**Background**

Facility-service firms want the daily wet cleaning of halls, corridors and shops done without a driver. Our buyer is a dealer in cleaning machines who sells to these firms and services the machines himself. He needs an autonomous floor scrubber robot that wets, scrubs and dries the floor in one pass and refills, empties and charges itself at a docking station. He expects to take 300 a year.

**Goals**

- Cover at least 2,000 m² per hour, in theory, at 4 km/h.
- Carry a payload of 75 kg and at least 60 L of usable fresh water.
- Run 2.7 hours on a charge at a mean draw of 1,100 W, on a 24 V system.
- Load the floor with 300 N or less for light soil and at least 380 N for heavy soil.
- Stop before a stair edge at full speed, on dry or wet floors, and stop on contact at 0.3 m/s.
- Stay upright in any start or stop with a full tank.
- When dead, be pushed by hand and emptied without power. The handle takes 300 N.

**Constraints**

- At most 1,350 mm long, 1,000 mm wide (doorways) and 1,250 mm high, and 225 kg dry.
- Ramps up to 6%. Indoors, 10 to 35 °C, with wet floors and detergent.
- The docking station exists. On the machine's centreline it has a water nozzle 800 mm above the floor, a drain socket at 365 mm and power contacts at 491 and 541 mm for 30 A. Two pilot contacts stand at 516 mm, 31.5 mm to either side.
- IEC 60335-2-72 and IEC 63327 apply.
- Factory cost aim: 14,000 euros. All tooling together: at most 150,000 euros.
- The dealer's fitters must reach the battery, tanks and electronics with hand tools.

**Design reasoning**

**Load cases**

At 4 km/h (1.11 m/s), 2,000 m²/h needs a 0.5 m path. I estimate 208 kg dry with its centre 131 mm ahead of the drive axle. With 75 kg of water, the centre lies about 123 mm ahead, some 8 mm more with the water in the fresh tank and 8 mm less with it in the recovery tank, and 494 mm high. A 6% ramp and 2% rolling drag ask 283 × 9.81 × 0.08 = 222 N.

A battery aged to 80% must still last 2.7 hours, which asks 1,100 × 2.7 / 25.6 / 0.8 = 145 Ah. One of 120 Ah would last only 2.2 hours, so the machine has 150 Ah. The battery weighs about 35 kg. Its case has no room to grow, since the lifted brush motors pass 18 mm beside it.

**Design decisions**

1. **Two small discs fit where one large disc cannot.** Between the trailing castor wheel and the drive tyres there are 337 mm. One 600 mm disc would not fit. Two 300 mm discs, 302 mm apart, scrub 602 mm, but for a 2 mm gap that the splayed bristles must close, and turning opposite ways they cancel each other's torque. At 435 N on the floor, each needs about 218 × 0.125 × 0.35 = 9.5 N m. The gearmotors give 11.

2. **The tanks stand side by side.** One behind the other, a full rear tank would sit about 83 mm behind the axle, and the castor would lift at (208 × 131 − 75 × 83) / 283 / 494 = 0.15 g. Side by side, it lifts at 115 / 494 = 0.23 g with the recovery tank full. The price is a sideways limit of about 0.27 g with one tank full. If the spring brakes close in a turn, their 0.36 g shifts the load 0.36 × 494 = 178 mm toward the castor, where the wheels' triangle reaches only 96 mm to each side and the full fresh tank takes 37 of them, so (96 − 37) / 494 = 0.12 g is left. The computer therefore holds turns to half of that, 0.06 g: full speed only from a radius of 1.11² / 0.59 = 2.1 m, and 0.77 m/s at 1 m. The safety controller works out the same from both wheels' speeds and stops the machine at 0.08 g. Across a 6% ramp the slope pulls another 0.06 g sideways, and 0.08 + 0.06 = 0.14 g would be too much. The computer, which has an inertial sensor, must therefore take ramps straight up and down and hold turns on them to 0.02 g. The safety controller doesn't sense the slope, so there it is no safeguard. This stays open: it needs a safety-rated tilt sensor, or a trip below 0.06 g everywhere. The drives can still pull 0.36 g, so two rollers hang 11 mm above the floor, 170 mm behind the axle. They land at 3.8 degrees and, with the machine tipped so far, hold to (90 + 164) / 501 = 0.51 g.

   The wall between the tanks runs aslant, from 51 mm right of the centreline in front, clear of the fill coupling, to 84 mm left of it at the rear. If it ended at 53 mm, the fresh tank would give 65 L but the recovery tank would stop the suction at 57. The 31 mm more give the recovery tank 31 × 727 / 2 × 339 mm³ = 3.8 L and take 4.2 L from the fresh tank, so each holds about 60.8 L.

3. **A steel frame carries, and the plastic body only covers.** A self-supporting plastic shell would creep under the tanks and the handle. Floor, rails and shelf are S355, the cradle and bulkheads S235. The body is screwed to the bulkheads through steel sleeves. The handle's load passes through two steel stays into the shelf. With 300 N at mid-bar, its 28 × 2 tube sees at most 300 × 486 / 4 / 992 = 37 MPa; S235 yields at 235.

4. **The wheel's load stays out of the gearbox.** At rest a wheel carries up to 1.2 kN, 47 mm outside the cradle. A 25 mm axle in two 6205 bearings takes it. At double load the axle sees 2,400 × 21.5 / 1,534 = 34 MPa. With 750 N sideways at the tread, the tipping limit, it sees at most (1,200 × 21.5 + 750 × 120) / 1,534 = 75 MPa. Even trebled at a notch, that stays under the roughly 350 its hardened bar bears in endless bending. Each 300 W motor gives 25 N m through 30:1, so the pair pushes 2 × 25 / 0.12 = 417 N against the 222 needed. The rest is for blade and brush drag. The 2 N m brakes hold 1,000 N at the tyres. One hand lever frees both, and a switch under it allows travel only while the lever is home. With the fresh tank full, hard braking at 0.3 g puts about 156 kg on the castor, and the spring brakes' full 0.36 g about 172 kg. One for 150 kg would be overloaded, so it is rated for 200.

5. **The deck's actuator also sets the pressure.** Deck and squeegee each hang on four 190 mm links, so they stay level. A weight-only deck would give one fixed pressure. Here the deck's rod presses through a 21.5 N/mm spring at 100 of the link's 190 mm. The deck's 196 N (estimated) and the spring's first 129 N give 196 + 129 × 100 / 190 = 264 N. After 15 mm more of rod it is about 434 N. Bristles worn by 25 mm use up 13 of the rod's 20 mm, and the 7 left give only 343 N. Lifting takes 196 × 1.9 = 372 N of the actuator's 1,500.

6. **The squeegee follows the floor and gives way.** Its rear blade spans about 850 mm, well outside the brushes, and it swings 30 degrees each way to stay behind them in turns. The lift pin rests in the middle of a 26 mm slot, so the bar floats 25 mm each way over ramp edges. It rocks 3 degrees each way. Two hand knobs hold it in open slots, so it pulls free if it catches. A 38 mm hose carries about 25 L/s at 22 m/s, which lifts the slurry.

7. **The bumper is pinned, so it cannot jam.** If it were fixed rigidly to both rods, a blow 300 mm off centre would cause friction of 2 × 0.2 × 300 / 75 = 1.6 times the blow in the 75 mm guides. It would stick. One rod is therefore pinned and the other pinned in a slot. The switches open within 5 mm, braking takes about 27, and the rods give 40. On a wet floor the tyres grip for only about 0.18 g, and braking takes about 40.

8. **Water and current share the nose.** The station's heights put nozzle, drain and contacts in one column, with the electronics behind it. A rubber cup behind each slit flap catches splash and drains it to the floor. The contact studs pass only flame-retardant polycarbonate, and the power contacts are dead until docked.

9. **The tooling budget picks the processes.** An injection tool for a metre-long hollow body would exceed the budget by itself.
   - Body, lid and tanks are rotomoulded in HDPE. This asks for even walls and wide radii: 5 mm walls, and 8 mm for the recovery tank, which bears 14 kPa of suction. Upright flutes stiffen the tanks' long walls.
   - Hood, console, bumper and wheel covers are thermoformed ABS, with draft.
   - Frame, panels, links and brackets are laser-cut and bent.
   - Housings, axles and bushes are turned. The wheel hubs are sand-cast, then turned.
   - Only the debris basket is injection-moulded. Tyres and dock cups have compression moulds.

**Bought in**

- 25.6 V, 150 Ah battery, drive and brush gearmotors, two actuators, castor
- suction turbine, pumps, valves, hoses
- lidar, safety scanner, cameras, cliff sensors, sonars, computer, motor drivers, safety controller

**Cables and hoses**

- The battery lead is 16 mm² for 70 A and ends at the 80 A main fuse. The right driver has 10 mm² fused at 40 A, the left 6 mm² at 30 A.
- Looms are tied under the floor and reach the moving deck in free loops.
- Tray cables run over the tank roofs to console and rear.
- Each tank has a drain hose with a hand valve. Both hoses pass through the rear door and stand in clips outside it. Without its own, the fresh tank would have only the tap toward the pump and could not be emptied when the machine is dead.

**Assembly**

1. Weld and coat frame, shelf and deck.
2. Fit castor, cliff sensors and wheel drives.
3. Pin on the links, the deck and the squeegee carrier.
4. Fit drain valve, pump, turbine, battery and actuators, then the shelf.
5. Strap down the tanks. Fit electronics, scanner and bumper.
6. Lower the body over everything and bolt the handle stays to the shelf.
7. Add hood, console, lid, rear door and panels, then brushes and squeegee.

**Service**

- Battery and canister are reached behind the side panels, the electronics behind the hood, and the tanks' cap and hatch under the lid. To take a tank out, the body must first be lifted off.
- Brushes hold by magnets. The squeegee comes off with its two knobs and hose cuff.

**Check against the brief**

| Target | Verdict |
|---|---|
| 2,000 m²/h | Met: 0.602 × 1.11 × 3,600 = 2,400 |
| 60 L fresh water | Not yet shown, with only 0.8 L to spare where 1% more shrinkage than planned takes 1.2: about 60.8 L between the fresh tank's two float switches, and as much in the recovery tank; the first mouldings must be measured |
| 75 kg payload | To be tested on the shelf |
| 2.7 h at 1,100 W, 24 V | Met by calculation when new: 25.6 × 150 / 1,100 = 3.5 h. Aged to 80% it gives 2.8 h, but only if run flat; the battery's maker must state the usable charge and confirm that the cells fit the case |
| 300 N or less, 380 N or more | About 265 and 435 N by calculation with new brushes; to be tested. Worn ones miss the 380 N until the rod can run down 24 mm |
| Length, width, height | Met: 1,211, 880 and 1,135 mm |
| 225 kg dry | About 208 kg estimated; to be weighed |
| 6% ramp | Met on force with brushes and squeegee lifted, 417 N against 222; their drag uphill must be measured against the 195 N left. Its foot is to be tested: the rear rollers clear the floor there by only 1 mm, which the tyres' squash may use up |
| Stair edge | To be tested: about 410 mm to stop when wet, against 478 mm of sight ahead of the castor. The cliff sensors sit just above the scanner's plane and look out under the chin at 22 degrees; at 25 degrees and 3 mm higher they would see only 425 mm. Wet braking tests must show whether the 68 mm between are enough |
| Contact at 0.3 m/s | Dry, to be tested: 32 of 40 mm. Wet, missed by calculation: 45 of 40 mm, so the rods need more travel |
| Upright in starts and stops | To be tested, in turns and on ramps as well: the castor may lift before the rollers land, and across a ramp only the computer's limit keeps turns slow enough |
| Pushed and emptied when dead | Emptying met: each tank has a hand valve and hose. Pushing is to be tested: the lever frees the brakes, but without power the brushes stay down |
| 300 N on the handle | Tube met; stays and shelf to be tested |
| 10 to 35 °C | Panels too close to call: across their diagonal the body grows 1.5 mm more than they do over 13 K, with 1.6 mm of play if fitted centred and near 22 °C, so their holes should be wider. Rear door missed by calculation: 1.1 mm against 0.5 mm of play, so its holes must be wider too; the rest to be tested |
| Station | Heights met: 800, 365, 491, 541 and 516 mm; the contacts' heating at 30 A is to be tested |
| Standards | To be tested |
| Reach with hand tools | Met for battery and tank openings; to be tested for the electronics, whose outer screws lie up to 45 mm behind the edge of the body's front opening; taking a tank out means lifting off the body |
| Cost and tooling | Not costed; rotomoulding, thermoforming and flat sheet serve it, but parts and tools must be priced before release |

**Before release**

The battery's maker must confirm that 150 Ah of cells fit the case. Braking tests on wet floors must bear out the cliff sensors' sight, and tipping tests the limits in starts, stops and turns, on the ramp too. The first tank mouldings must be measured before more are made. Still to be changed are the travel of the bumper's and the deck's rods, the holes of the panels and the rear door, and the safeguard for turns on ramps.

design.py (build123d, millimetres) builds the pieces and their assembly, and ends with product, the parts list, where each made piece names the folder of its shop programs. Its other words: bodies: what moves as one, the first standing still; joins: how the copies of a body hold; joints: a tree, each at 0 in the pose drawn; stops: copies that meet at the end of a range; loops: pins that close a linkage; couples: gears, screws, belts and cables; rolls: how it runs on the floor; springs: their two ends; cables: drawn only; order: each copy with the way it comes from, and how far; show: about six seconds of the product at work; along: threaded on before the wire is fixed; carries: the load of its use; yearly: how many are made in a year; spec: the ratings, loads, sizes and flows of such a product; drives: what moves each axis; tools: tool points with their payload; harnesses: wires and cables with their ends, holds and runs, cut to length. Part 1 of 6:

FILE: design.py
"""Autonomous scrubber-dryer. The nose points to -y, the robot's left is +x."""
import functools
import math

from build123d import *


SIDES = (1, -1)  # left, right
UP, DOWN, FORE, AFT, LEFT, RIGHT = (0, 0, 1), (0, 0, -1), (0, -1, 0), (0, 1, 0), (1, 0, 0), (-1, 0, 0)
STANDING = (Align.CENTER, Align.CENTER, Align.MIN)
HANGING = (Align.CENTER, Align.CENTER, Align.MAX)


def facing(point, way, x_dir=None):
    """A place at point whose z axis looks along way."""
    return Plane(point, x_dir or ((0, 0, 1) if abs(Vector(way).X) > 0.99 else (1, 0, 0)), way).location


def grid(xs, ys, z=0):
    return [Pos(x, y, z) for x in xs for y in ys]


def circle_of(count, radius, z=0, first=0):
    return [Rot(0, 0, first + 360 * k / count) * Pos(radius, 0, z) for k in range(count)]


def within(frames, places):
    return [frame * place for frame in frames for place in places]


def lifted(places, by):
    return within(places, [Pos(0, 0, by)])


def facets(outline):
    """The outward planes through the edges of an anticlockwise (y, z) outline."""
    return [Plane((0, *a), (1, 0, 0), (0, b[1] - a[1], a[0] - b[0])) for a, b in zip(outline, outline[1:] + outline[:1])]


def symmetric(half):
    return half + [(-u, v) for u, v in reversed(half)]


def grown(size, by):
    return size[0] + 2 * by, size[1] + 2 * by


FLIP = Rot(180, 0, 0)
PITCH = {3: 0.5, 4: 0.7, 5: 0.8, 6: 1, 8: 1.25, 10: 1.5, 12: 1.75, 16: 2}
CLEAR = {3: 3.4, 4: 4.5, 5: 5.5, 6: 6.6, 8: 9, 12: 12.5}
CLINCH = {3: (4.2, 6.3, 1.5), 4: (5.4, 7.9, 2), 5: (6.4, 8.7, 2), 6: (8.7, 11, 4)}  # self-clinching nuts: hole, body, height
LEAD = 0.5  # lead-in chamfer
RIVET_NUT = {5: (7, 8.2, 11), 6: (9, 10.2, 13)}  # rivet nuts: hole, small countersunk head, bulb as set

# Body
WALL, EDGE_R = 5, 12
RIM_BLEND = 11  # the powder must reach the rim of the lid's seat
SIDE_X, PANEL_X, PANEL_T = 294, 289, 1.2
FRONT_Y, REAR_Y, SILL_Z, TOP_Z, LID_Z = -595, 420, 158, 1052, 1015
OUTLINE = [(-560, SILL_Z), (325, SILL_Z), (REAR_Y, 240), (REAR_Y, 820), (250, TOP_Z), (-388, TOP_Z), (FRONT_Y, 832), (FRONT_Y, 245)]
BEVELS = [None, (262, 75), (262, 115), (262, 120), (240, 98), (240, 104), (240, 98), (240, 112)]  # x where each starts, its width
BELLY, TAIL, BACK, NAPE, CROWN, BROW, FACE, CHIN = BANDS = facets(OUTLINE)
BEVEL_PLANES = [Plane(f.origin + Vector(b[0], 0, 0), z_dir=Vector(b[1], 0, 0) + f.z_dir * (SIDE_X - b[0])) for f, b in zip(BANDS, BEVELS) if b]
CROWN_BEVEL = BEVEL_PLANES[3]
RECESS = [(-455, 268), (218, 268), (293, 325), (293, 768), (162, 941), (-337, 941), (-484, 766), (-484, 325)]
RECESS_SLOPE = 1.6
LOWER_PANEL = [(-454, 270), (217, 270), (291, 326), (291, 765), (-482, 765), (-482, 326)]
UPPER_PANEL = [(-463, 786), (276, 786), (161, 939), (-335, 939)]
LOWER_PANEL_HOLES = grid((-464, 273), (350, 746), PANEL_T)
UPPER_PANEL_HOLES = grid((-426, 246), (802,), PANEL_T) + grid((-320, 154), (926,), PANEL_T)
PANEL_PLACES = [Plane.YZ.offset(x).location for x in (PANEL_X, -PANEL_X - PANEL_T)]
PANEL_SEATS = [facing((s * PANEL_X, p.position.X, p.position.Y), (s, 0, 0)) for s in SIDES for p in LOWER_PANEL_HOLES + UPPER_PANEL_HOLES]
LID_SEAT = [(-358, LID_Z), (222, LID_Z), (222, 1200), (-450, 1200)]
GRIP, GRIP_X = [(-100, 991), (-12, 991), (-8, 1100), (-160, 1100)], 236
ARCH = [(-505, 140), (188, 140), (214, 255), (-149, 255), (-128, 205), (-172, 205), (-168, 254), (-300, 254), (-385, 210), (-440, 210)]
BELLY_OPENING = symmetric([(212, -547), (274, -440), (274, 228), (262, 275), (235, 392)])
SCAN_GAP, SCAN_GAP_AT = (600, 130), Pos(0, -522, SILL_Z + 6)  # the chin is routed 8 above the scan plane
BODY_SLEEVE_D, BODY_FLANGE_D, BODY_FLANGE_T = 16, 26, 1.5
SIDE_OPENING = [(-385, 290), (135, 290), (135, 532), (-385, 532)]  # battery door
FRONT_OPENING = symmetric([(182, 275), (182, 1008)])
REAR_OPENING = symmetric([(190, 300), (190, 760)])
TOP_OPENING = symmetric([(200, -325), (200, 200)])
CONSOLE_OPENING = symmetric([(150, 862), (150, 950), (204, 950), (204, 1006)])
DOOR_T, DOOR = 2, symmetric([(222, 270), (222, 790)])
DOOR_SEATS = [facing((s * 206, REAR_Y, z), AFT) for s in SIDES for z in (290, 530, 770)]
SONAR_D, SONAR_L, SONAR_SEAL_T, SONARS = 18, 40, 1.5, [facing((s * 240, REAR_Y, 400), AFT) for s in SIDES]
RELEASE_AT, RELEASE_PIVOT, RELEASE_ARM, RELEASE_OPEN = facing((-240, REAR_Y, 690), AFT), 14, 18, 60  # the hand lever that frees both brakes
RELEASE_HOLES, RELEASE_CABLE_AT = grid((0,), (-22, -44)), RELEASE_AT * Pos(0, RELEASE_ARM, 0)
RELEASE_SEATS = within([RELEASE_AT], RELEASE_HOLES)
SWITCH_D, SWITCH_L, SWITCH_GAP, SWITCH_NUT_H = 12, 35, 1.5, 4  # inductive safety switches, M12x1: on only while steel lies within 4 of the face
RELEASE_SWITCH_SEAT = RELEASE_AT * Pos(0, 95, 0)  # under the lever's grip: off after 2 of its 60 degrees
RELEASE_SWITCH_AT = RELEASE_SWITCH_SEAT * Pos(0, 0, RELEASE_PIVOT - 4 - SWITCH_GAP)

# Lid, hinged on the right
LID_WALL, LID_GAP, LID_R = 5, 3, 7
HINGE_L, HINGE_T, HINGE_D, HINGE_OPEN = 60, 5, 13, 100
HINGE_X = BEVELS[4][0] + (SIDE_X - BEVELS[4][0]) * (TOP_Z - LID_Z - LID_GAP) / BEVELS[4][1]
HINGES = [facing((-HINGE_X, y, LID_Z + LID_GAP), (-CROWN_BEVEL.z_dir.X, 0, CROWN_BEVEL.z_dir.Z), FORE) for y in (-220, -65, 90)]
HINGE_FIXED_HOLES, HINGE_MOVING_HOLES = grid((-18, 18), (-22,)), grid((-18, 18), (22,))
LID_FEET = grid((220,), (-300, 170), LID_Z + LID_GAP)

# Hood with its column
SKIN_T = 3
COLUMN_Y, COLUMN_X, COLUMN_TOP = -611, 103, 1034
COLUMN = facets([(COLUMN_Y, 100), (-400, 100), (-400, 987), (-461, COLUMN_TOP), (-572, COLUMN_TOP), (-590, 1014), (COLUMN_Y, 846)])
HOOD_X, HOOD_SLOPE, HOOD_TRIM = 222, 278, symmetric([(250, 170), (250, 255), (113, 255), (111, 207)])
COLUMN_FACE = Plane.XZ.offset(-COLUMN_Y)
HEAD_FACE = Plane((0, COLUMN_Y, 846), (1, 0, 0), COLUMN[5].z_dir)
SHOULDER = Plane((0, *OUTLINE[6]), (1, 0, 0), BROW.z_dir)
HOOD_SEATS = [facing((s * 202, FRONT_Y, z), FORE) for z in (296, 609) for s in SIDES] + within([SHOULDER.location], grid((-202, 202), (26, 238)))
FILL_Z, FILL_WINDOW, FILL_FRAME_T = 800, (160, 70), 12
DRAIN_Z, DRAIN_WINDOW, FLAP_T = 365, (178, 82), 2
WINDOW_R, HOOD_WINDOWS = 14, [(size, COLUMN_FACE.location * Pos(0, z, 0)) for size, z in ((FILL_WINDOW, FILL_Z), (DRAIN_WINDOW, DRAIN_Z))]
DOCK_WINDOW = symmetric([(40, 408), (26, 431)])
CONTACT_Z, CONTACT_T, INSULATOR_T = 516, 3, 1.5
POWER_CONTACT, PILOT_CONTACT = (118, 18), (55, 13)
POWER_CONTACTS = within([COLUMN_FACE.location], grid((0,), (CONTACT_Z + 25, CONTACT_Z - 25), INSULATOR_T))
PILOT_CONTACTS = within([COLUMN_FACE.location], grid((31.5, -31.5), (CONTACT_Z,), INSULATOR_T))
POWER_STUDS, PILOT_STUDS = grid((-40, 40), (0,), CONTACT_T), grid((-16, 16), (0,), CONTACT_T)
STUD_SEATS = within(POWER_CONTACTS, POWER_STUDS) + within(PILOT_CONTACTS, PILOT_STUDS)
STUD_D, STUD_L, STUD_NUT_H, STUD_WASHER_T = 5, 30, 4.7, 1.2
# The studs pass only flame-retardant plastic: the carrier's boss fills a window in the hood, whose edge lies between its flange and the insulator.
CONTACT_AT, CONTACT_WINDOW, CONTACT_WINDOW_R = COLUMN_FACE.location * Pos(0, CONTACT_Z, 0), (116, 68), 8
CONTACT_BOSS, CONTACT_FLANGE, CONTACT_CARRIER_T = grown(CONTACT_WINDOW, -0.3), (136, 88), 8
LOCK_PLATE, LOCK_AT = symmetric([(93, 165), (93, 235)]), facing((0, COLUMN_Y + SKIN_T, 190), FORE)
CAMERA_RECESS, CAMERA_RECESS_DEPTH = symmetric([(68, 48), (68, 128)]), 6
DEPTH_CAMERA, DEPTH_CAMERA_T, LENS_D, CAMERA_BACK, BRACKET_T = (96, 26), 25, 26, -17, 2
CAMERA_TILT = 42  # 35 degrees below level: it sees the floor from 0.4 m ahead of the bumper
CAMERA_WINDOW, CAMERA_WINDOW_R, CAMERA_WINDOW_AT = (100, 36), 13, HEAD_FACE.location * Pos(0, 66, 0)
DEPTH_CAMERA_AT = HEAD_FACE.location * Pos(0, 62, -5) * Rot(CAMERA_TILT, 0, 0) * Pos(0, 0, -DEPTH_CAMERA_T)
COLOUR_CAMERA_AT, DEPTH_CAMERA_SOCKET = HEAD_FACE.location * Pos(0, 109, CAMERA_BACK), DEPTH_CAMERA_AT * Pos(-37, 0, 0)
DEPTH_CAMERA_HOLES, COLOUR_CAMERA_HOLES = (within(grid((-x, x), (0,)), [FLIP]) for x in (22.5, 14))
CAMERA_SEATS = within([DEPTH_CAMERA_AT], DEPTH_CAMERA_HOLES) + within([COLOUR_CAMERA_AT], COLOUR_CAMERA_HOLES)
CAMERA_BRACKET_SEATS = within([HEAD_FACE.location], grid((-62, 62), (22,)))
LIDAR_D, LIDAR_H, LIDAR_AT = 102, 101, Pos(0, -517, COLUMN_TOP)
LIDAR_HOLES = within(circle_of(3, 38, first=90), [FLIP])
LIGHT_SLOT, LIGHT_FRAME, LIGHT_FRAME_T, LIGHT_BOARD, PCB_T = (150, 21), (176, 36), 8, (176, 24), 1.6
LIGHTS = within([SHOULDER.location], [Pos(s * 150, 139, 0) * Rot(0, 0, 90) for s in SIDES])
LIGHT_HOLES = grid((-81, 81), (0,))

# Console and handle
CONSOLE_X, CONSOLE_H, CONSOLE_TOP = 224, 63, 1050
CONSOLE = Plane((0, *OUTLINE[3]), (-1, 0, 0), NAPE.z_dir)
CONSOLE_SEATS = within([CONSOLE.location], grid((-185, 185), (75, 135)))
DISPLAY, DISPLAY_AT = (236, 150), CONSOLE.location * Pos(0, 140, CONSOLE_H)
DISPLAY_STUDS = grid((-124, 124), (-50, 50))
STOP_AT, STOP_HOLE, GUARD_D, GUARD_H, GUARD_T = Pos(179, 288, CONSOLE_TOP), 22.3, 60, 48, 2  # IEC 60947-5-1 panel hole
GUARD_GAP, GUARD_SILL, GUARD_TURN = 34, 12, 35  # two opposite gaps, for thumb and finger to twist the head free
START_AT = Pos(-179, 288, CONSOLE_TOP)
HANDLE_D, HANDLE_WALL, HANDLE_R, HANDLE_X = 28, 2, 45, 243
FOOT_D, FOOT_L, FOOT_MITRE = 35, 70, 17
HANDLE_FEET = within([CONSOLE.location], grid((-HANDLE_X, HANDLE_X), (32,)))
FOOT_AXIS = Rot(FOOT_MITRE, 0, 0)
HANDLE_REACH, HANDLE_BAR = 185, (448, 1024)
FOOT_HOLES, BACKING_T = within(grid((0,), (-9, 7)), [FLIP]), 10
BACKING, FOOT_SLEEVE_D = (19, 70), 12

# Bumper and wheel covers
BUMPER_X, BUMPER_Y, BUMPER_Z, BUMPER_R, BUMPER_T = 302, (-654, -490), (38, 148), 115, 4
BUMPER_SLOPES = [((0, -650, 110), (0, -0.75, 1)), ((105, -650, 110), (0.08, -0.72, 1)), ((200, -650, 100), (0.22, -0.5, 1)), ((298, -540, 106), (0.4, -0.04, 1))]
EDGE_H, EDGE_T, EDGE_CAP_L = 22, 8, 42
BUMPER_SEATS = grid((100, -100), (-577,), BUMPER_Z[1])
SEAM_R, SEAM_DEPTH, BUMPER_DRAFT = 4, 0.6, 3  # the seams are routed, since the outside of a forming takes no sharp line
BUMPER_FLANK = ((BUMPER_X, BUMPER_Y[1] - EDGE_CAP_L, BUMPER_Z[0]), (1, 0, math.tan(math.radians(BUMPER_DRAFT))))
SEAM_LINES = [(BUMPER_SLOPES[1], (-7, 0), (-56, 2)), (BUMPER_SLOPES[2], (-26, 12), (-72, -41)), (BUMPER_FLANK, (0, -26), (0, -72))]  # face, and both ends on it
BUMPER_SEAMS = [[Vector(s * p.X, p.Y, p.Z) for p in (Plane(at, Vector(FORE).project_to_plane(Plane((0, 0, 0), z_dir=out)), out).from_local_coords((*end, SEAM_R - SEAM_DEPTH)) for end in ends)]
                for s in SIDES for (at, out), *ends in SEAM_LINES]
BUMPER_NOTCH = symmetric([(55, -568), (55, -518), (160, -518), (160, -470)])
BUMPER_TRAVEL = 40  # its switches open within 5, and the machine stops from its creeping speed of 0.3 m/s within 27 more
BEAM = [(-566, 144), (-598, 144), (-646.3, 107.7), (-649.75, 42)]  # follows the inside of the bumper
BEAM_WEB = facing((0, *BEAM[3]), (0, BEAM[2][1] - BEAM[3][1], BEAM[3][0] - BEAM[2][0])) * Pos(0, 0, 3)
# The bumper floats: each rod is pinned to the beam, the right one in a slot, so a blow off centre swings the bumper and pushes the rods only along their bores.
GUIDE, GUIDE_L, GUIDE_BORE = (40, 60), 75, 12.2
GUIDES = [facing((s * 125, -548, 82), AFT) for s in SIDES]  # z runs aft along each rod, from the front of its block
BUMPER_SPRING = {"wire": 1.8, "outer": 20.5, "active_coils": 10.5, "free_length": 86, "fitted_length": 70}  # each: 21 N at rest, 75 N at the stop
GUIDE_NECK, SEAT_WASHER_T, GUIDE_PIN = -BUMPER_SPRING["fitted_length"], 3, -84
GUIDE_HEAD = (GUIDE_PIN - 9, GUIDE_NECK - SEAT_WASHER_T)
GUIDE_ROD = [(8, GUIDE_HEAD[0]), (10, GUIDE_HEAD[0] + 2), (10, GUIDE_HEAD[1]), (8, GUIDE_HEAD[1]), (8, -BUMPER_TRAVEL), (5.97, -BUMPER_TRAVEL), (5.97, GUIDE_L - LEAD), (5.47, GUIDE_L)]
GUIDE_EYE, GUIDE_EYE_D, GUIDE_END = facing((0, 10, GUIDE_PIN), AFT), 6.1, Pos(0, 0, GUIDE_L)
BUMPER_PINS = [Pos(pin.position) for pin in lifted(GUIDES, GUIDE_PIN)]
BUMPER_LUG, BUMPER_LUG_SLOT = (26, 14.7, 8), 8  # width, length ahead of the pin and behind it
FLAG_REACH, FLAG_W, SWITCH_POCKET = 24, 20, (26, 6)  # a flag on each rod's end is its stop, and covers the switch in the block
GUIDE_SWITCH_SEAT = GUIDE_END * Pos(0, -FLAG_REACH, 0)
BUMPER_SWITCHES, BUMPER_SWITCH_L = within(GUIDES, lifted([GUIDE_SWITCH_SEAT], -SWITCH_GAP)), 75
COVER_X, COVER_RIM_X = 300, 286
COVER = [(-80, 100), (167, 100), (208, 251), (-142, 251)]
COVER_BEVELS = (4, 3, 16)  # rear, top, front
COVER_SCREWS = [(-98, 230), (182, 230)]
COVER_SEATS = [facing((s * COVER_X, y, z), (s, 0, 0)) for s in SIDES for y, z in COVER_SCREWS]

# Frame
FLOOR_T, PLATE_T, SHEET_T = 5, 4, 3
FLOOR_Z, SHELF_Z = 300, 538
UNDER_FLOOR, UNDER_SHELF = FLOOR_Z - FLOOR_T, SHELF_Z - FLOOR_T
FLOOR = symmetric([(50, -500), (50, -440), (225, -440), (225, -312), (152, -312), (152, -205), (225, -205), (225, 205)])
RAIL_X, RAIL_T = 84, 6
RAIL = [(-472, 136), (-422, 136), (-422, 190), (-408, 205), (-85, 205), (-70, 184), (90, 184), (195, 255), (195, UNDER_FLOOR), (-436, UNDER_FLOOR), (-472, 272)]
NOSE_T, NOSE = 8, symmetric([(110, -558), (146, -540), (182, -516), (182, -488), (150, -478), (RAIL_X + RAIL_T, -474), (RAIL_X + RAIL_T, -422)])
CASTOR_H, CASTOR_D, CASTOR_TRAIL = 128, 100, 38
CASTOR_AT = Pos(0, -505, CASTOR_H)
CASTOR_HOLES = within(grid((-40, 40), (-30, 30), -3), [FLIP])  # castor plate, holes 80 x 60
GUIDE_TOP = CASTOR_H - GUIDES[0].position.Z
GUIDE_HOLES = [facing((x, GUIDE[1] - GUIDE_TOP, z), AFT) for x in (-12, 12) for z in (16, 58)]
CRADLE_X, CRADLE_Z, CRADLE_T = 200, 52, 6
CRADLE = [(-25, 40), (105, 40), (105, 160), (197, 212), (197, UNDER_FLOOR), (-115, UNDER_FLOOR), (-115, 212), (-25, 160)]
BULKHEAD_Y, BULKHEAD_X, BULKHEAD_FLANGE = (-428, 180), PANEL_X - WALL - 4, 36  # the body's width may stray by 1%
BULKHEADS = [Pos(0, BULKHEAD_Y[0], 0), Pos(0, BULKHEAD_Y[1], 0) * Rot(0, 0, 180)]
BODY_SEATS = within(BULKHEADS, [facing((s * PANEL_X, 22, z), (s, 0, 0)) for s in SIDES for z in (335, 500)])
BODY_SLEEVE_L = PANEL_X - BULKHEAD_X
SHELF_SEATS = within(BULKHEADS, grid((-240, 240), (22,), SHELF_Z))
SHELF_X, SHELF_Y, SHELF_LIP, POST_D = 272, (-425, 182), 55, 16
SHELF_END, SHELF_END_X = 316, 240
STAY_X, STAY_INNER_X, STAY_Z = HANDLE_X - BACKING[0] / 2, 95, (552, 620)
STAY = [(SHELF_END - 5, STAY_Z[0]), (368, STAY_Z[0]), (406, 824), (367, 877), (336, STAY_Z[1]), (SHELF_END - 5, STAY_Z[1])]
STAY_SEATS = [facing((x, SHELF_END + FLOOR_T, 572), AFT) for x in (170, 110, -110, -170)]
SCANNER_AT = Pos(0, -500, 230)
SCANNER_HOLES = [facing((x, 40, -28), AFT) for x in (-25, 25)]
SCANNER_BRACKET_SEATS = grid((-25, 25), (-482,), FLOOR_Z)
# The cliff sensors look out between chin and bumper at the floor 478 ahead of the castor. From 1.11 m/s the machine stops within 228, on a wet floor (friction 0.3) within 411.
CLIFF_SENSOR, CLIFF_X, CLIFF_TILT, CLIFF_BRACKET_W = (20, 32, 11.2), 212, 22, 26
CLIFF_SEAT, CLIFF_BRACKETS = Pos(0, -498, 174.5) * Rot(CLIFF_TILT, 0, 180), grid((CLIFF_X, -CLIFF_X), (0,))
CLIFF_SENSORS, CLIFF_HOLES = within(CLIFF_BRACKETS, [CLIFF_SEAT]), grid((0,), (-12.7, 12.7), CLIFF_SENSOR[2])
CLIFF_BRACKET = [(-404, UNDER_FLOOR), (-440, UNDER_FLOOR), *(tuple((CLIFF_SEAT * Pos(0, y, 0)).position)[1:] for y in (-30, 19))]
CLIFF_BRACKET_HOLES = within(grid((-6, 6), (-415,), UNDER_FLOOR - SHEET_T), [FLIP])
BATTERY, BATTERY_AT = (286, 316, 218), Pos(0, -155, FLOOR_Z)
BATTERY_FEET = grid((-158, 158), (-25, 135), 4)

# Wheel drives: z runs outward from the cradle
AXLE_Y, WHEEL_R, RIM_R, TYRE_Z = 40, 120, 104, (12, 82)
DRIVES = [facing((s * CRADLE_X, AXLE_Y, WHEEL_R), (s, 0, 0)) for s in SIDES]
DRIVE_RATIO = 30
BEARING_Z, BEARING_W, SPACER_W = (-3, 18), 15, 6  # 6205: 25 x 52 x 15
INNER_SPACER, OUTER_SPACER = (31, 25.1), (51.8, 46)
HOUSING = [(29.45, -9), (29.95, -8.5), (29.95, 0), (49, 0), (49, 10), (31, 10), (31, 40.5), (30.5, 41)]
BEARING_BORE, JOURNAL, WHEEL_SEAT, GEAR_SEAT = 26, 12.505, 12.485, 9.985  # radii: 52 H7, 25 k6, 25 f7, 20 f7
HOUSING_BORE = [(26.5, -9), (BEARING_BORE, -8.5), (BEARING_BORE, 33), (23.5, 33), (23.5, 40.5), (24, 41)]
HOUSING_GROOVE = (27.5, -5.15, -3)  # DIN 472, 52 x 2
HOUSING_HOLES = circle_of(4, 40, 10, 45)
AXLE = [(9.5, -42), (GEAR_SEAT, -41.5), (GEAR_SEAT, -8), (12, -8), (JOURNAL, -7.5), (JOURNAL, 33), (15, 33), (15, 42), (14.5, 43), (WHEEL_SEAT, 43), (WHEEL_SEAT, 71), (12, 71.5)]
AXLE_GROOVE = (11.95, -4.3, -3)  # DIN 471, 25 x 1.2
WHEEL_KEY, GEAR_KEY = (8, 7, 25), (6, 6, 25)  # DIN 6885 A
WHEEL_KEY_AT, GEAR_KEY_AT = facing((8.5, 0, 57), (1, 0, 0)), facing((6.5, 0, -26), (1, 0, 0))
HUB_Z, HUB_BORE, HUB_KEYWAY = (43, 72), 25, 15.8
HUB = [(0, 43), (24, 43), (26, 50), (91, 50), (94, 47), (95.5, 14), (RIM_R, 14), (RIM_R, 80), (94, 80), (93, 64), (90, 61), (26, 61), (24, 72), (0, 72)]
CAP_T, CAP_HOLES = 1.5, circle_of(6, 99, 80)
BRAKE_PIVOT, BRAKE_ARM, BRAKE_LIFT = -166, 62, 8
BRAKE_LEVERS = [drive * Pos(0, 0, BRAKE_PIVOT) * Rot(0, 0, -90 * s) for drive, s in zip(DRIVES, SIDES)]

# Anti-tip rollers, clear of the floor at the foot of a 6% ramp
TIP_D, TIP_W, TIP_BORE, TIP_SHOULDER, TIP_AXLE = 50, 19.4, 12.2, 20, (210, 36)
TIP_ARM = [(112, 235), (112, 150), (196, 20), (226, 20), (226, 52), (162, 195), (162, 235)]
TIP_SEATS = [facing((s * CRADLE_X, *TIP_AXLE), (-s, 0, 0)) for s in SIDES]

# Lifts
LINK_L, LINK_W, LINK_T, LINK_X, LINK_DROP = 190, 26, 6, 71, 12
PIVOTS, LIFT = [(-445, 205), (-445, 250), (-50, 214), (-50, 250)], (70, 60)  # deck, squeegee; lower, upper
LUG_X, LUG_T, PIN_HOLE, BAR_AT, ROD_AT, CLEVIS_X, CLEVIS_HOLE = 58, 6, 12.2, 60, 100, 10.5, 6.3
LINK_FRAMES = [Pos(0, y, z) * Rot(-LINK_DROP, 0, 0) for y, z in PIVOTS]
LINK_ENDS = [(frame * Pos(0, LINK_L, 0)).position for frame in LINK_FRAMES]
YOKES = LINK_FRAMES[1::2]
ROD_EYES = [(frame * Pos(0, ROD_AT, 0)).position for frame in YOKES]
ACTUATOR_Z, ACTUATOR_L, RAM_L, RAM_DUCT_D = 510, 170, 203, 50
# The deck's rod slides in a seat that pivots in the yoke. Its cross pin lifts the seat; its collar presses on it through the spring.
DECK_SPRING = {"wire": 4, "outer": 34, "active_coils": 4.5, "free_length": 64, "fitted_length": 58}  # 21.5 N/mm: with the deck's weight the brushes press 265 N at once, 435 N after 15 mm
DECK_FLOAT, SEAT_Z, SEAT_FLATS, SEAT_BORE, TRUNNION_D = 23, (-16, 10), 40, 20.2, 8
SPIGOT_TOP = SEAT_Z[1] + DECK_SPRING["fitted_length"] - DECK_FLOAT
SPRING_SEAT = [(22, SEAT_Z[0]), (22, SEAT_Z[1]), (12.5, SEAT_Z[1]), (12.5, SPIGOT_TOP - LEAD), (12, SPIGOT_TOP)]
SEAT_AT, TRUNNIONS = Pos(ROD_EYES[0]), [facing((s * SEAT_FLATS / 2, 0, 0), (s, 0, 0)) for s in SIDES]
RAM_EYES = [ROD_EYES[0] + Vector(0, 0, SEAT_Z[0] - 3.1), ROD_EYES[1]]
DECK_SPRING_ENDS = within([SEAT_AT], [Pos(0, 0, SEAT_Z[1] + z) for z in (0, DECK_SPRING["fitted_length"])])
ACTUATORS = [facing((0, eye.Y, ACTUATOR_Z), DOWN, way) for eye, way in zip(ROD_EYES, (AFT, FORE))]
PIN = [(5.47, -23.5), (5.97, -23), (5.97, 0), (8.5, 0), (8.5, 2.5), (8, 3)]
PIN_GROOVE = (5, -21, -19.7)  # DIN 6799, 10
PIN_SEATS = within(LINK_FRAMES, [p for s in SIDES for p in (facing((s * (RAIL_X + RAIL_T), 0, 0), (s, 0, 0)), facing((s * LUG_X, LINK_L, 0), (-s, 0, 0)))])
BUSH, BUSH_BORE = [(7.55, -6.2), (8.045, -5.7), (8.045, 0), (10.5, 0), (10.5, 6.4)], 12.1  # the press fit closes the bore to 12
BUSH_SEATS = within(LINK_FRAMES, [p for s in SIDES for p in (facing((s * (LINK_X + LINK_T), 0, 0), (s, 0, 0)), facing((s * LINK_X, LINK_L, 0), (-s, 0, 0)))])
CLEVIS_SEATS = [facing((CLEVIS_X + PLATE_T, ROD_EYES[n].Y, z), LEFT, clip) for n, z, clip in ((0, ACTUATOR_Z, DOWN), (1, ACTUATOR_Z, DOWN), (1, ROD_EYES[1].Z, UP))]
CLEVIS_SEATS += [facing(pin.position - (0, 0, CLEVIS_X + PLATE_T), DOWN, way) for pin, way in zip(BUMPER_PINS, (RIGHT, LEFT))]
BUMPER_LUGS = [Pos(0, 0, z) for z in (CLEVIS_X, -CLEVIS_X - PLATE_T)]

# Brush deck
DECK_X, DECK_FRONT, DECK_Z, DECK_HEM = 307, -410, 116, 40
CASTOR_NOTCH, FRONT_SKIRT = (100, 40), [(54, 16), (298, 16), (298, 108), (54, 108)]
BRUSH_D, BRUSH_X, BRUSH_Y, BRUSH_TOP = 300, 151, -250, 58
BRUSHES = [Pos(s * BRUSH_X, BRUSH_Y, 0) * Rot(0, 0, 90 - s * 102) for s in SIDES]
MOTOR_OFFSET, MOTOR_D, MOTOR_Z = 50, 78, (136, 276)
GEARBOX_HOLES = within(circle_of(4, 36, DECK_Z, 45), [FLIP])
DRIVER_HUB, DRIVER_BORE, DRIVER_KEYWAY = [(39, BRUSH_TOP), (39, 67), (18, 67), (18, 95.5), (17.5, 96)], 20, 12.8
DRIVER_KEY_AT, DRIVER_PEGS = facing((6.5, 0, 78), (1, 0, 0)), within(circle_of(3, 30, BRUSH_TOP), [FLIP])
MAGNET_D, MAGNET_H, MAGNETS = 16, 5, circle_of(3, 30, BRUSH_TOP, 60)
CONE_PILOT = 2.5  # the cone finds a brush 11 off centre, and its land centres it before the pegs enter
CONE, CONE_BORE = [(9, -24), (19.8, -9), (19.8, 0), (9.95, 0), (9.95, CONE_PILOT - LEAD), (9.45, CONE_PILOT)], [(7, -24), (7, -15), (4.5, -15), (4.5, CONE_PILOT)]
SKIRT_T, SKIRT, CLAMP_T, CLAMP = 3, [(-398, 27), (-222, 27), (-222, 104), (-398, 104)], 2, [(-386, 45), (-222, 45), (-222, 100), (-232, 114), (-368, 114), (-386, 96)]
SKIRT_HOLES = grid((-348, -300, -252), (96,))
SKIRT_SEATS = [facing((s * DECK_X, p.position.X, p.position.Y), (s, 0, 0)) for s in SIDES for p in SKIRT_HOLES]
DECK_BOLTS = [facing((s * x, DECK_FRONT, 93), FORE) for s in SIDES for x in (279, 177, 75)]
NOZZLES = grid((130, -130), (-338,), DECK_Z)
VALVE_HOLES = within(grid((-11, 11), (0,)), [FLIP])

# Squeegee
SWING_AT, SWING, STOP_PIN_R, STOP_PIN_D, STOP_SLOT, CARRIER_Z, CARRIER_END = Pos(0, 150, 0), 30, 48, 14, 15, 140, 217
STOP_PIN_Z = (128, CARRIER_Z + LUG_T + 1)
ARC_AT, ARC_HALF, BAR_R, BAR_Z, ARM_T = Pos(0, -1060, 0), 17.2, 1420, (54, 58), 6
STRAP_T, BLADE_T, RIB_T, CHANNEL = 2, 3, 5, 24
RIB_R = (BAR_R - CHANNEL / 2 - RIB_T, BAR_R + CHANNEL / 2)  # front, rear
BLADE_R = (RIB_R[0] - BLADE_T, RIB_R[1] + RIB_T)
STRAP_R = (BLADE_R[0] - STRAP_T, BLADE_R[1] + BLADE_T)
STRAP_Z, BLADE_SCREW_Z, BLADE_SCREW_ANGLES = (20, 53.5), 37, (-16.7, -7, -2.4, 2.4, 7, 16.7)
NOTCH, NOTCH_ANGLES = (6, 9), [2.5 * k for k in range(-6, 7)]  # let air and slurry under the front blade
BLADE_FOLD = 3  # at work the bar sinks so far, onto its wheels
FLOAT_SLOT = 26  # the lift pin then lies in the middle of its slot, and the bar floats 25 each way: a 6% ramp asks 22 up and 19 down
END_SEAL_T, END_SEALS = 8, [ARC_AT * Rot(0, 0, -s * 17) * Pos(0, BAR_R, 0) * Plane.YZ.offset(-4).location for s in SIDES]
BLADE_SEATS = [ARC_AT * Rot(0, 0, a) * facing((0, r, BLADE_SCREW_Z), way) for r, way in ((STRAP_R[0], FORE), (STRAP_R[1] + STRAP_T, AFT)) for a in BLADE_SCREW_ANGLES]
STRAP_END, STRAP_END_T, STRAP_ENDS = (16, 30), 1.5, [BLADE_SEATS[0], BLADE_SEATS[len(BLADE_SCREW_ANGLES) - 1]]
PORT_AT, PORT_D = ARC_AT * Pos(0, BAR_R, BAR_Z[1]), 40
KNOB_SEATS, ROLLER_SEATS = ([ARC_AT * Rot(0, 0, -s * a) * Pos(0, BAR_R, BAR_Z[1]) for s in SIDES] for a in (3.5, 16.1))
TRAIL_SEATS, TRAIL_D, TRAIL_STEM = grid((140, -140), (412,), BAR_Z[1]), 40, 35
TRAIL_SETTING = 8  # each support wheel screws up so far through its weld nut as the blades wear, and is locked
TRAIL_FORKS = lifted(TRAIL_SEATS, -PLATE_T - TRAIL_SETTING)
TRAIL_AXLE = BLADE_FOLD + TRAIL_D / 2 - TRAIL_FORKS[0].position.Z
ROLLER, ROLLER_BORE = [(11, 0.3), (11, 5), (44, 5), (46, 7), (46, 27), (44, 29)], 12
ROLLER_POST = [(3.3, -16), (4, -15.3), (4, 0), (5.95, 0), (5.95, 29.4), (15, 29.4), (15, 32), (7.5, 39), (5, 39), (5, 49), (7.5, 49), (7.5, 62), (5.5, 64)]
POST_RELIEF = (3.1, -1.6, 0)
SLEEVE_D, SLEEVE_BORE, SLEEVE_Z = 35, 25, (BAR_Z[1], CARRIER_Z - 3.2)
SWING_BUSH, SWING_BORE = [(12.05, -18), (12.545, -17.5), (12.545, 0), (17, 0), (17, 3)], 20.1  # the press fit closes the bore to 20
SWING_POST = [(9.47, 54.8), (9.97, 55.3), (9.97, CARRIER_Z), (8, CARRIER_Z), (8, CARRIER_Z + 10.5), (7.5, CARRIER_Z + 11)]
# The bar rocks about a fore-and-aft pin to follow the floor. The pin's block is clamped between two cheeks, and tilts in their slots to set the blades' pitch
ROCK, ROCKER_AT, ROCKER_L = 3, facing((0, 209, BAR_Z[1] + ARM_T / 2), AFT, RIGHT), 80  # z runs aft from the block, y up
ROCKER_SLEEVE_Z, ROCKER_LEVER_Z = (3.2, ROCKER_L - 3.2), 6
ROCK_STOP, ROCK_STOP_D = Pos(0, STOP_PIN_R, 0), round(STOP_PIN_D + 2 * STOP_PIN_R * math.radians(ROCK))
PITCH_BLOCK, PITCH_SLOT = (-16, 64), 4  # its ends, from the pin; the slot gives 3.5 degrees each way
PITCH_HOLES = [facing((-SLEEVE_D / 2, y, -24), RIGHT) for y in (51, 19)]  # pivot, clamp
PITCH_SEATS = lifted(within([ROCKER_AT], PITCH_HOLES), PLATE_T)
CHEEK = [(144, 68), (200, 68), (200, STOP_PIN_Z[0]), (144, STOP_PIN_Z[0])]
ARM_ROOT = ROCKER_AT.position.Y + ROCKER_LEVER_Z + ARM_T
ARM = [(SLEEVE_D / 2, ARM_ROOT), (50, ARM_ROOT), (108, 335), (108, 374), (62, 374), (SLEEVE_D / 2, 280)]

# Tanks and plumbing
# The tanks stand side by side, so that the water's weight stays ahead of the axle: fresh on the left, dirty on the right.
TANK_X, TANK_Y, TANK_TOP, TANK_R, TANK_GAP = 268, (-422, 305), 975, 25, 2
TANK_SPLIT, TANK_TAIL, TANK_PARTING = (-51, 84), [(TANK_X, 205), (246, TANK_Y[1])], 135  # x of the gap at front and rear; the narrowing tail; x of each mould's parting
VACUUM_WALL = 8  # the recovery tank bears the turbine's 14 kPa
TANK = [(TANK_Y[0], SHELF_Z), (TANK_Y[1], SHELF_Z), (TANK_Y[1], TANK_TOP), (-358, TANK_TOP), (TANK_Y[0], 885)]
TANK_RIBS, TANK_RIB_W = [-335 + 145 * k for k in range(4)], 40  # upright flutes stiffen both long walls: y of each, width of its floor
TANK_RIB_DEPTH, TANK_RIB_FLARE = (20, 15), 0.6  # recovery, fresh: 6 MPa under the turbine's 14 kPa, 2 MPa under a tankful
BAND_W, BAND_T, BAND_Y, BAND_BOLT_Z = 25, 1.5, (-262, 166), SHELF_Z + 36
TANK_SEATS = [facing((s * (SHELF_X + FLOOR_T), y, BAND_BOLT_Z), (s, 0, 0)) for y in BAND_Y for s in SIDES]
FILLER_AT, FILLER_D = Pos(122, 10, TANK_TOP), 110
OVERFLOW_AT, OVERFLOW_D, OVERFLOW_Z = Pos(210, 228, 0), 25, (250, 962)
HATCH_AT, HATCH, HATCH_T, GASKET_T, GASKET_FITTED = Pos(-115, -22, TANK_TOP), (100, 300), 8, 6, 4
HATCH_SEATS = within([HATCH_AT], grid((-64, 64), (-110, 110)))
FILL_AT, INLET_AT = facing((0, TANK_Y[0], FILL_Z), FORE), facing((-52, TANK_Y[1], 922), AFT)
CUFFS = lifted([PORT_AT * Pos(0, 0, 45), INLET_AT * facing((0, 80, 45), AFT)], 25)
OUTLET_AT, SUMP_AT = Pos(150, -362, SHELF_Z), Pos(-205, 20, SHELF_Z)
DUMPS = [Pos(145, 250, SHELF_Z), Pos(-95, 250, SHELF_Z)]  # fresh, recovery
# Each tank's dump hose leaves through the rear door and stands in two clips outside; 0.9 m of it and the valve reach to a bucket or a floor drain.
DUMP_X, DUMP_Y, DUMP_Z, DUMP_BEND, HOSE_D = (160, 40), 462, (448, 270, 770), 52, 39  # down and up leg; through the door, loop, end
DUMP_WAYS = [[(dump * Pos(0, 0, z)).position for z in (-10, DUMP_Z[0] - SHELF_Z)] + [Vector(s * DUMP_X[i], DUMP_Y, DUMP_Z[j]) for i, j in ((0, 0), (0, 1), (1, 1), (1, 2))] for dump, s in zip(DUMPS, SIDES)]
DUMP_VALVES, DUMP_DUCT_D = [facing(line[-1], DOWN, RIGHT) for line in DUMP_WAYS], 54
DUMP_DUCTS = [facing(line[2] + (line[1] - line[2]) * ((DUMP_Y - REAR_Y - DOOR_T) / (DUMP_Y - line[1].Y)), AFT) for line in DUMP_WAYS]
HOSE_HOLDERS, HOLDER_FOOT = [facing((s * DUMP_X[1], REAR_Y + DOOR_T, z), AFT) for s in SIDES for z in (480, 730)], 5
FLOATS, FLOAT_DEPTHS = [Pos(150, -85, TANK_TOP), Pos(0, 245, TANK_TOP) * Rot(0, 0, 90)], ((410, 34), (104,))  # fresh: empty and filled (67 L); recovery: full (61 L, z 885)
TURBINE_AT, BUFFER_H, STANDPIPE_D, STANDPIPE_Z = Pos(-120, 92, FLOOR_Z + 20), 20, 50, (506, 950)
# The ball rests 70 under its seat, below the air's way in: 25 L/s lift it with 0.06 N against its 0.43. Water floats it shut at z 911 at the latest, 31 under the weir.
BALL_D, BALL_WALL, BALL_SEAT, BALL_AT, CAGE_D = 70, 3.5, 44, Pos(0, -72, -105), 80  # from the standpipe's mouth
# The slurry leaves the inlet over a weir 57 above the full level; the basket's blind front wall keeps its spray from the air intake.
BASKET_SIZE, BASKET_R, BASKET_Z, BASKET_WALL, WEIR_AT, WEIR_H = (60, 115), 6, (-27, 41), 2, 36, 20  # heights from the inlet's axis
COLLAR_L, COLLAR_T = 15, 2
TURBINE_FEET = circle_of(3, 82, 4, 180)
EXHAUST, EXHAUST_D, EXHAUST_END_Z = Rot(0, 0, -75) * facing((-150, 0, 114), RIGHT), 44, 230
PUMP_AT, PUMP_FEET = Pos(150, -362, FLOOR_Z), grid((-22, 52), (-36, 36), 4)
DRAIN_AT = facing((0, BULKHEAD_Y[0] + SHEET_T, DRAIN_Z), FORE)
DRAIN_HOLES, DRAIN_SPOUT = grid((-22, 22), (-22, 22)), (75, 135)  # the station's socket folds the flap inward and slides over the spout
CUP, CUP_DEPTH, CUP_WALL, CUP_NECK = (162, 80), 60, 4, (38, 48, 20)  # a cup seals the room behind each flap; its neck: bore, outside, length
CUP_FLANGE, CUP_FLANGE_R, CUP_LEAD = (186, 100), 20, 4  # the flange is bonded to the flap all round its slits; the neck slides on its spout to wherever the hood puts it
CUPS = [facing((0, COLUMN_Y + SKIN_T + FLAP_T + by, z), FORE) for by, z in ((FILL_FRAME_T, FILL_Z), (0, DRAIN_Z))]
CUP_NIPPLES = [facing((-55, s * (CUP[1] / 2 + 20), -46), (0, s, 0)) for s in SIDES]  # upper, lower
DRAIN_WAY = [(-205, 20, 528), (-205, 20, 440), (-205, -398, DRAIN_Z), (-35, -398, DRAIN_Z)]
CANISTER, CANISTER_AT = (120, 110, 150), Pos(135, 69, FLOOR_Z)
HOLDER_H, CANISTER_RIB_Z = 32, 14
HOLDER_HOLES = grid((-72, 72), (0,), BRACKET_T)
TRAY_X, TRAY_W, TRAY_Z = 212, 34, TANK_TOP + 3
TRAY = [(BULKHEAD_Y[0] + BRACKET_T, 880), (BULKHEAD_Y[0] + BRACKET_T, 913), (-361, TRAY_Z), (235, TRAY_Z)]
TRAYS = grid((TRAY_X, -TRAY_X), (0,))
TRAY_HOLES = grid((0,), (-230, 45), TANK_TOP)
FRESH_INSERTS, RECOVERY_INSERTS = within(TRAYS[:1], TRAY_HOLES), within(TRAYS[1:], TRAY_HOLES) + HATCH_SEATS  # all in the roofs, above the water

# Electronics panel: x across, y up, z forward
RACK = Plane.XZ.offset(SHEET_T - BULKHEAD_Y[0])
RACK_X, RACK_Z, RACK_LIP = 242, (312, 908), 20
RACK_SEATS = within([RACK.location], grid((-215, 215), (335, 510)))
TRAY_FRONT_HOLE = RACK.location * Pos(0, 893, 0)
DUCTS, DUCT_D = within([RACK.location], grid((52, -52), (465,))), 44
MOTOR_DRIVER, MOTOR_DRIVERS = (120, 90, 40), within([RACK.location], grid((150, -150), (450,)))
FUSE_BOX, FUSE_BOX_AT = (120, 80, 36), RACK.location * Pos(-160, 670, 0)
CONTACTOR, CONTACTOR_AT = (90, 60, 50), RACK.location * Pos(-20, 670, 0)
COMPUTER, COMPUTER_AT = (130, 80, 55), RACK.location * Pos(-150, 845, 0)
SAFETY_UNIT, SAFETY_UNIT_AT = (110, 70, 45), RACK.location * Pos(115, 845, 0)
MAIN_BOARD, STANDOFF_H = (140, 100), 10
MAIN_BOARD_AT = RACK.location * Pos(138, 670, STANDOFF_H)
MAIN_BOARD_HOLES = grid((-64, 0, 64), (-44, 44))
SOCKET_Z, SOCKET_H = 22, 4


def sockets(size, **sides):
    """The mouth and width of each socket on a cased unit, from its offset along a side and its width."""
    x, y, z = size[0] / 2 + SOCKET_H, size[1] / 2 + SOCKET_H, size[2] + SOCKET_H
    middle = {"below": facing((0, -y, SOCKET_Z), FORE), "above": facing((0, y, SOCKET_Z), AFT), "beside": facing((x, 0, SOCKET_Z), LEFT, AFT), "ahead": Pos(0, 0, z)}
    return {name: (middle[side] * Pos(along, 0, 0), width) for side, row in sides.items() for name, (along, width) in row.items()}


def ears(size):
    """The screw seats on a cased unit's base."""
    return grid((-size[0] / 2 - 7, size[0] / 2 + 7), (10 - size[1] / 2, size[1] / 2 - 10), 3)


DRIVER_SOCKETS = sockets(MOTOR_DRIVER, below={"sense": (-40, 23), "wheel": (-12, 23), "brush": (16, 23), "switched": (43, 20)}, above={"supply": (5, 25), "control": (-35, 18)})
FUSE_SOCKETS = sockets(FUSE_BOX, below={"battery": (35, 30)}, above={"main": (38, 30), "logic": (-25, 26)}, ahead={"charge": (35, 40), "dock": (0, 12)})
CONTACTOR_SOCKETS = sockets(CONTACTOR, above={"in": (-22, 30), "coil": (28, 12)}, below={"right": (-28, 25), "left": (2, 25), "board": (30, 15)})
COMPUTER_SOCKETS = sockets(COMPUTER, below={"supply": (0, 14)}, above={"lidar": (50, 18), "display": (-20, 16), "start": (-45, 12)}, beside={"depth": (-12, 20), "colour": (12, 20)})
SAFETY_SOCKETS = sockets(SAFETY_UNIT, below={"loom": (-20, 33), "nose": (20, 42)}, above={"stop": (38, 27)})
UNIT_SEATS = [seat for places, size in ((MOTOR_DRIVERS, MOTOR_DRIVER), ([FUSE_BOX_AT], FUSE_BOX), ([CONTACTOR_AT], CONTACTOR), ([COMPUTER_AT], COMPUTER), ([SAFETY_UNIT_AT], SAFETY_UNIT)) for seat in within(places, ears(size))]

# Sockets and ports of the other units, each in its unit's frame
BATTERY_SOCKET, BATTERY_DATA = (facing((x, -BATTERY[1] / 2 - SOCKET_H, z), FORE) for x, z in ((-62, 165), (70, 195)))
TURBINE_SOCKET, SCANNER_SOCKET, DISPLAY_SOCKET = facing((0, 0, -SOCKET_H), DOWN), facing((46, 0, -20), LEFT), facing((80, -20, -26 - SOCKET_H), DOWN)
PUMP_SOCKET, PUMP_OUTLET, PUMP_INJECTOR = Pos(38, 0, 128 + SOCKET_H), facing((40, -14, -18), FORE), facing((-30, 14, 52), RIGHT)
DOSING_SOCKET, DOSING_OUTLET = (facing((-23 - SOCKET_H, y, CANISTER[2] + 18), RIGHT) for y in (-4, 10))
DRAIN_SOCKET, ACTUATOR_SOCKETS = facing((84 + SOCKET_H, 0, -28), LEFT), [facing((-19, s * (22 + SOCKET_H), 29), (0, s, 0)) for s in SIDES]
VALVE_SOCKET, VALVE_INLET = facing((0, 18, 38), AFT), facing((0, -32, 9), FORE)
LEVEL_SOCKET = facing((0, -14 - SOCKET_H, 12), FORE)
EDGE_LEAD = facing((BUMPER_X - 0.5, -510, BUMPER_Z[0] + EDGE_H / 2), RIGHT)

# Bridges for cable ties; the bundle runs along each one's y
TIE_SLOT, TIE_SPAN = (4.5, 8), 14
FLOOR_TIES = [facing((s * x, y, UNDER_FLOOR), DOWN) for s in SIDES for x, y in ((135, -413), (120, -290), (120, -160), (112, -40))]
KEEL_TIES = within(grid((38,), (-265, -160, -55, 50), UNDER_FLOOR), [FLIP])
RACK_TIES = [RACK.location * Pos(x, z, 0) * Rot(0, 0, a) for x, z, a in ((-85, 752, 90), (52, 715, 0), (52, 610, 0), (-90, 560, 90), (0, 500, 0), (56, 340, 0), (52, 548, 0), (TRAY_X, 800, 0))]
TRAY_TIES = [facing((0, -395, 947), (0, -1, 1))] + grid((0,), (-295, -160, -25, 110, 220), TRAY_Z + BRACKET_T)
DECK_TIES = grid((165, -165), (-150,), DECK_Z) + [Pos(96, -255, DECK_Z)]
RAIL_TIE, REAR_TIE = Pos(-455, 170, RAIL_T), facing((40, BULKHEAD_Y[1] - SHEET_T, 395), FORE)
DRIP_TIE = Pos(-436, 152, RAIL_T)
NOSE_TIES = within(grid((162, -162), (-508,), CASTOR_H), [FLIP])
CLIFF_TIE = facets(CLIFF_BRACKET)[1].location * Pos(0, -40, 0)
STAY_TIES = [facing((STAY_X - FLOOR_T, y, z), RIGHT, AFT) for y, z in ((379, 800), (362, 670))] + [facing((s * 150, SHELF_END + FLOOR_T, 603), AFT, UP) for s in SIDES]
FLOOR_DUCTS, FLOOR_DUCT_D = [Pos(45, -345, FLOOR_Z), Pos(32, 110, FLOOR_Z), TURBINE_AT * Pos(0, 0, -BUFFER_H)], 30


# ---------------------------------------------------------------- features


def drill(places, d, depth=20, above=0):
    """Holes down from each place."""
    with Locations(*lifted(places, above)):
        Cylinder(d / 2, depth + above, align=HANGING, mode=Mode.SUBTRACT)


def countersunk(places, d, head, depth):
    drill(places, d, depth)
    with Locations(*places):
        Cone(d / 2, head / 2, (head - d) / 2, align=HANGING, mode=Mode.SUBTRACT)

def rod(d, z0, z1, at=(0, 0), mode=Mode.ADD):
    with Locations((*at, z0)):
        Cylinder(d / 2, z1 - z0, align=STANDING, mode=mode)


def bore(d, z0, z1, at=(0, 0)):
    rod(d, z0, z1, at, Mode.SUBTRACT)


def block(width, length, z0, z1, radius=3, at=(0, 0), mode=Mode.ADD):
    with BuildSketch(Plane.XY.offset(z0), mode=Mode.PRIVATE) as base:
        with Locations(at):
            RectangleRounded(width, length, radius)
    extrude(base.sketch, z1 - z0, mode=mode)


def tie_bridges(places):
    with Locations(*within(places, grid((-TIE_SPAN / 2, TIE_SPAN / 2), (0,)))):
        Box(*TIE_SLOT, 14, mode=Mode.SUBTRACT)


def keyway(width, reach, z0, z1):
    with Locations((reach / 2, 0, z0)):
        Box(reach, width, z1 - z0, align=STANDING, mode=Mode.SUBTRACT)


def outline(points, radius=0, plane=Plane.XY):
    """A polygon with rounded corners."""
    if sum(a[0] * b[1] - a[1] * b[0] for a, b in zip(points, points[1:] + points[:1])) < 0:
        points = points[::-1]
    with BuildSketch(plane, mode=Mode.PRIVATE) as sketch:
        Polygon(*points, align=None)
        if radius:
            fillet(sketch.vertices(), radius)
    return sketch.sketch


def window(size, radius, place):
    """A rounded rectangle; without a radius, a slot."""
    with BuildSketch(Plane(place), mode=Mode.PRIVATE) as sketch:
        RectangleRounded(*size, radius) if radius else SlotOverall(*size)
    return sketch.sketch


def bent_section(points, t, plane, radius=None):
    """The section of a bent sheet that lies to the left of the line through points."""
    line = [Vector(p) for p in points]
    ways = [(b - a).normalized() for a, b in zip(line, line[1:])]
    lefts = [Vector(-w.Y, w.X) for w in ways]
    other = [p + (a + b) * (t / (1 + a.dot(b))) for p, a, b in zip(line, lefts[:1] + lefts, lefts + lefts[-1:])]
    with BuildSketch(plane, mode=Mode.PRIVATE) as sketch:
        Polygon(*line, *reversed(other), align=None)
        for k in range(1, len(line) - 1):
            inner, outer = (other[k], line[k]) if ways[k - 1].cross(ways[k]).Z > 0 else (line[k], other[k])
            fillet(sketch.vertices().sort_by_distance(inner)[0], radius or t)
            fillet(sketch.vertices().sort_by_distance(outer)[0], (radius or t) + t)
    return sketch.sketch


def turned(outside, inside=0):
    """Revolves an (r, z) contour; inside is a contour too, or the diameter of a plain bore."""
    if not isinstance(inside, list):
        inside = [(inside / 2, outside[0][1]), (inside / 2, outside[-1][1])]
    revolve(outline(outside + inside[::-1], plane=Plane.XZ), Axis.Z)


def led_in(d, z0, z1):
    """The contour of a bore with both mouths chamfered."""
    return [(d / 2 + LEAD, z0), (d / 2, z0 + LEAD), (d / 2, z1 - LEAD), (d / 2 + LEAD, z1)]


def groove(root, z0, z1, to):
    revolve(outline([(root, z0), (to, z0), (to, z1), (root, z1)], plane=Plane.XZ), Axis.Z, mode=Mode.SUBTRACT)


def pipe(points, d, wall, radius):
    with BuildLine(mode=Mode.PRIVATE) as path:
        FilletPolyline(*points, radius=radius)
    with BuildSketch(Plane(points[0], z_dir=Vector(points[1]) - Vector(points[0])), mode=Mode.PRIVATE) as section:
        Circle(d / 2)
        Circle(d / 2 - wall, mode=Mode.SUBTRACT)
    sweep(section.sketch, path.wire())


def faceted(planes, radius, inset, blank=None):
    """The body inside the planes and their mirror images, its edges rounded; inset gives the inside of its wall."""
    with BuildPart(mode=Mode.PRIVATE) as core:
        add(blank) if blank else Box(4000, 4000, 4000)
        for plane in planes:
            (x, y, z), (u, v, w) = plane.origin, plane.z_dir
            for s in SIDES if abs(u) > 1e-6 else (1,):
                split(bisect_by=Plane((s * x, y, z), z_dir=(s * u, v, w)).offset(-radius), keep=Keep.BOTTOM)
    return core.part.solid().offset_3d([], radius - inset, kind=Kind.ARC)
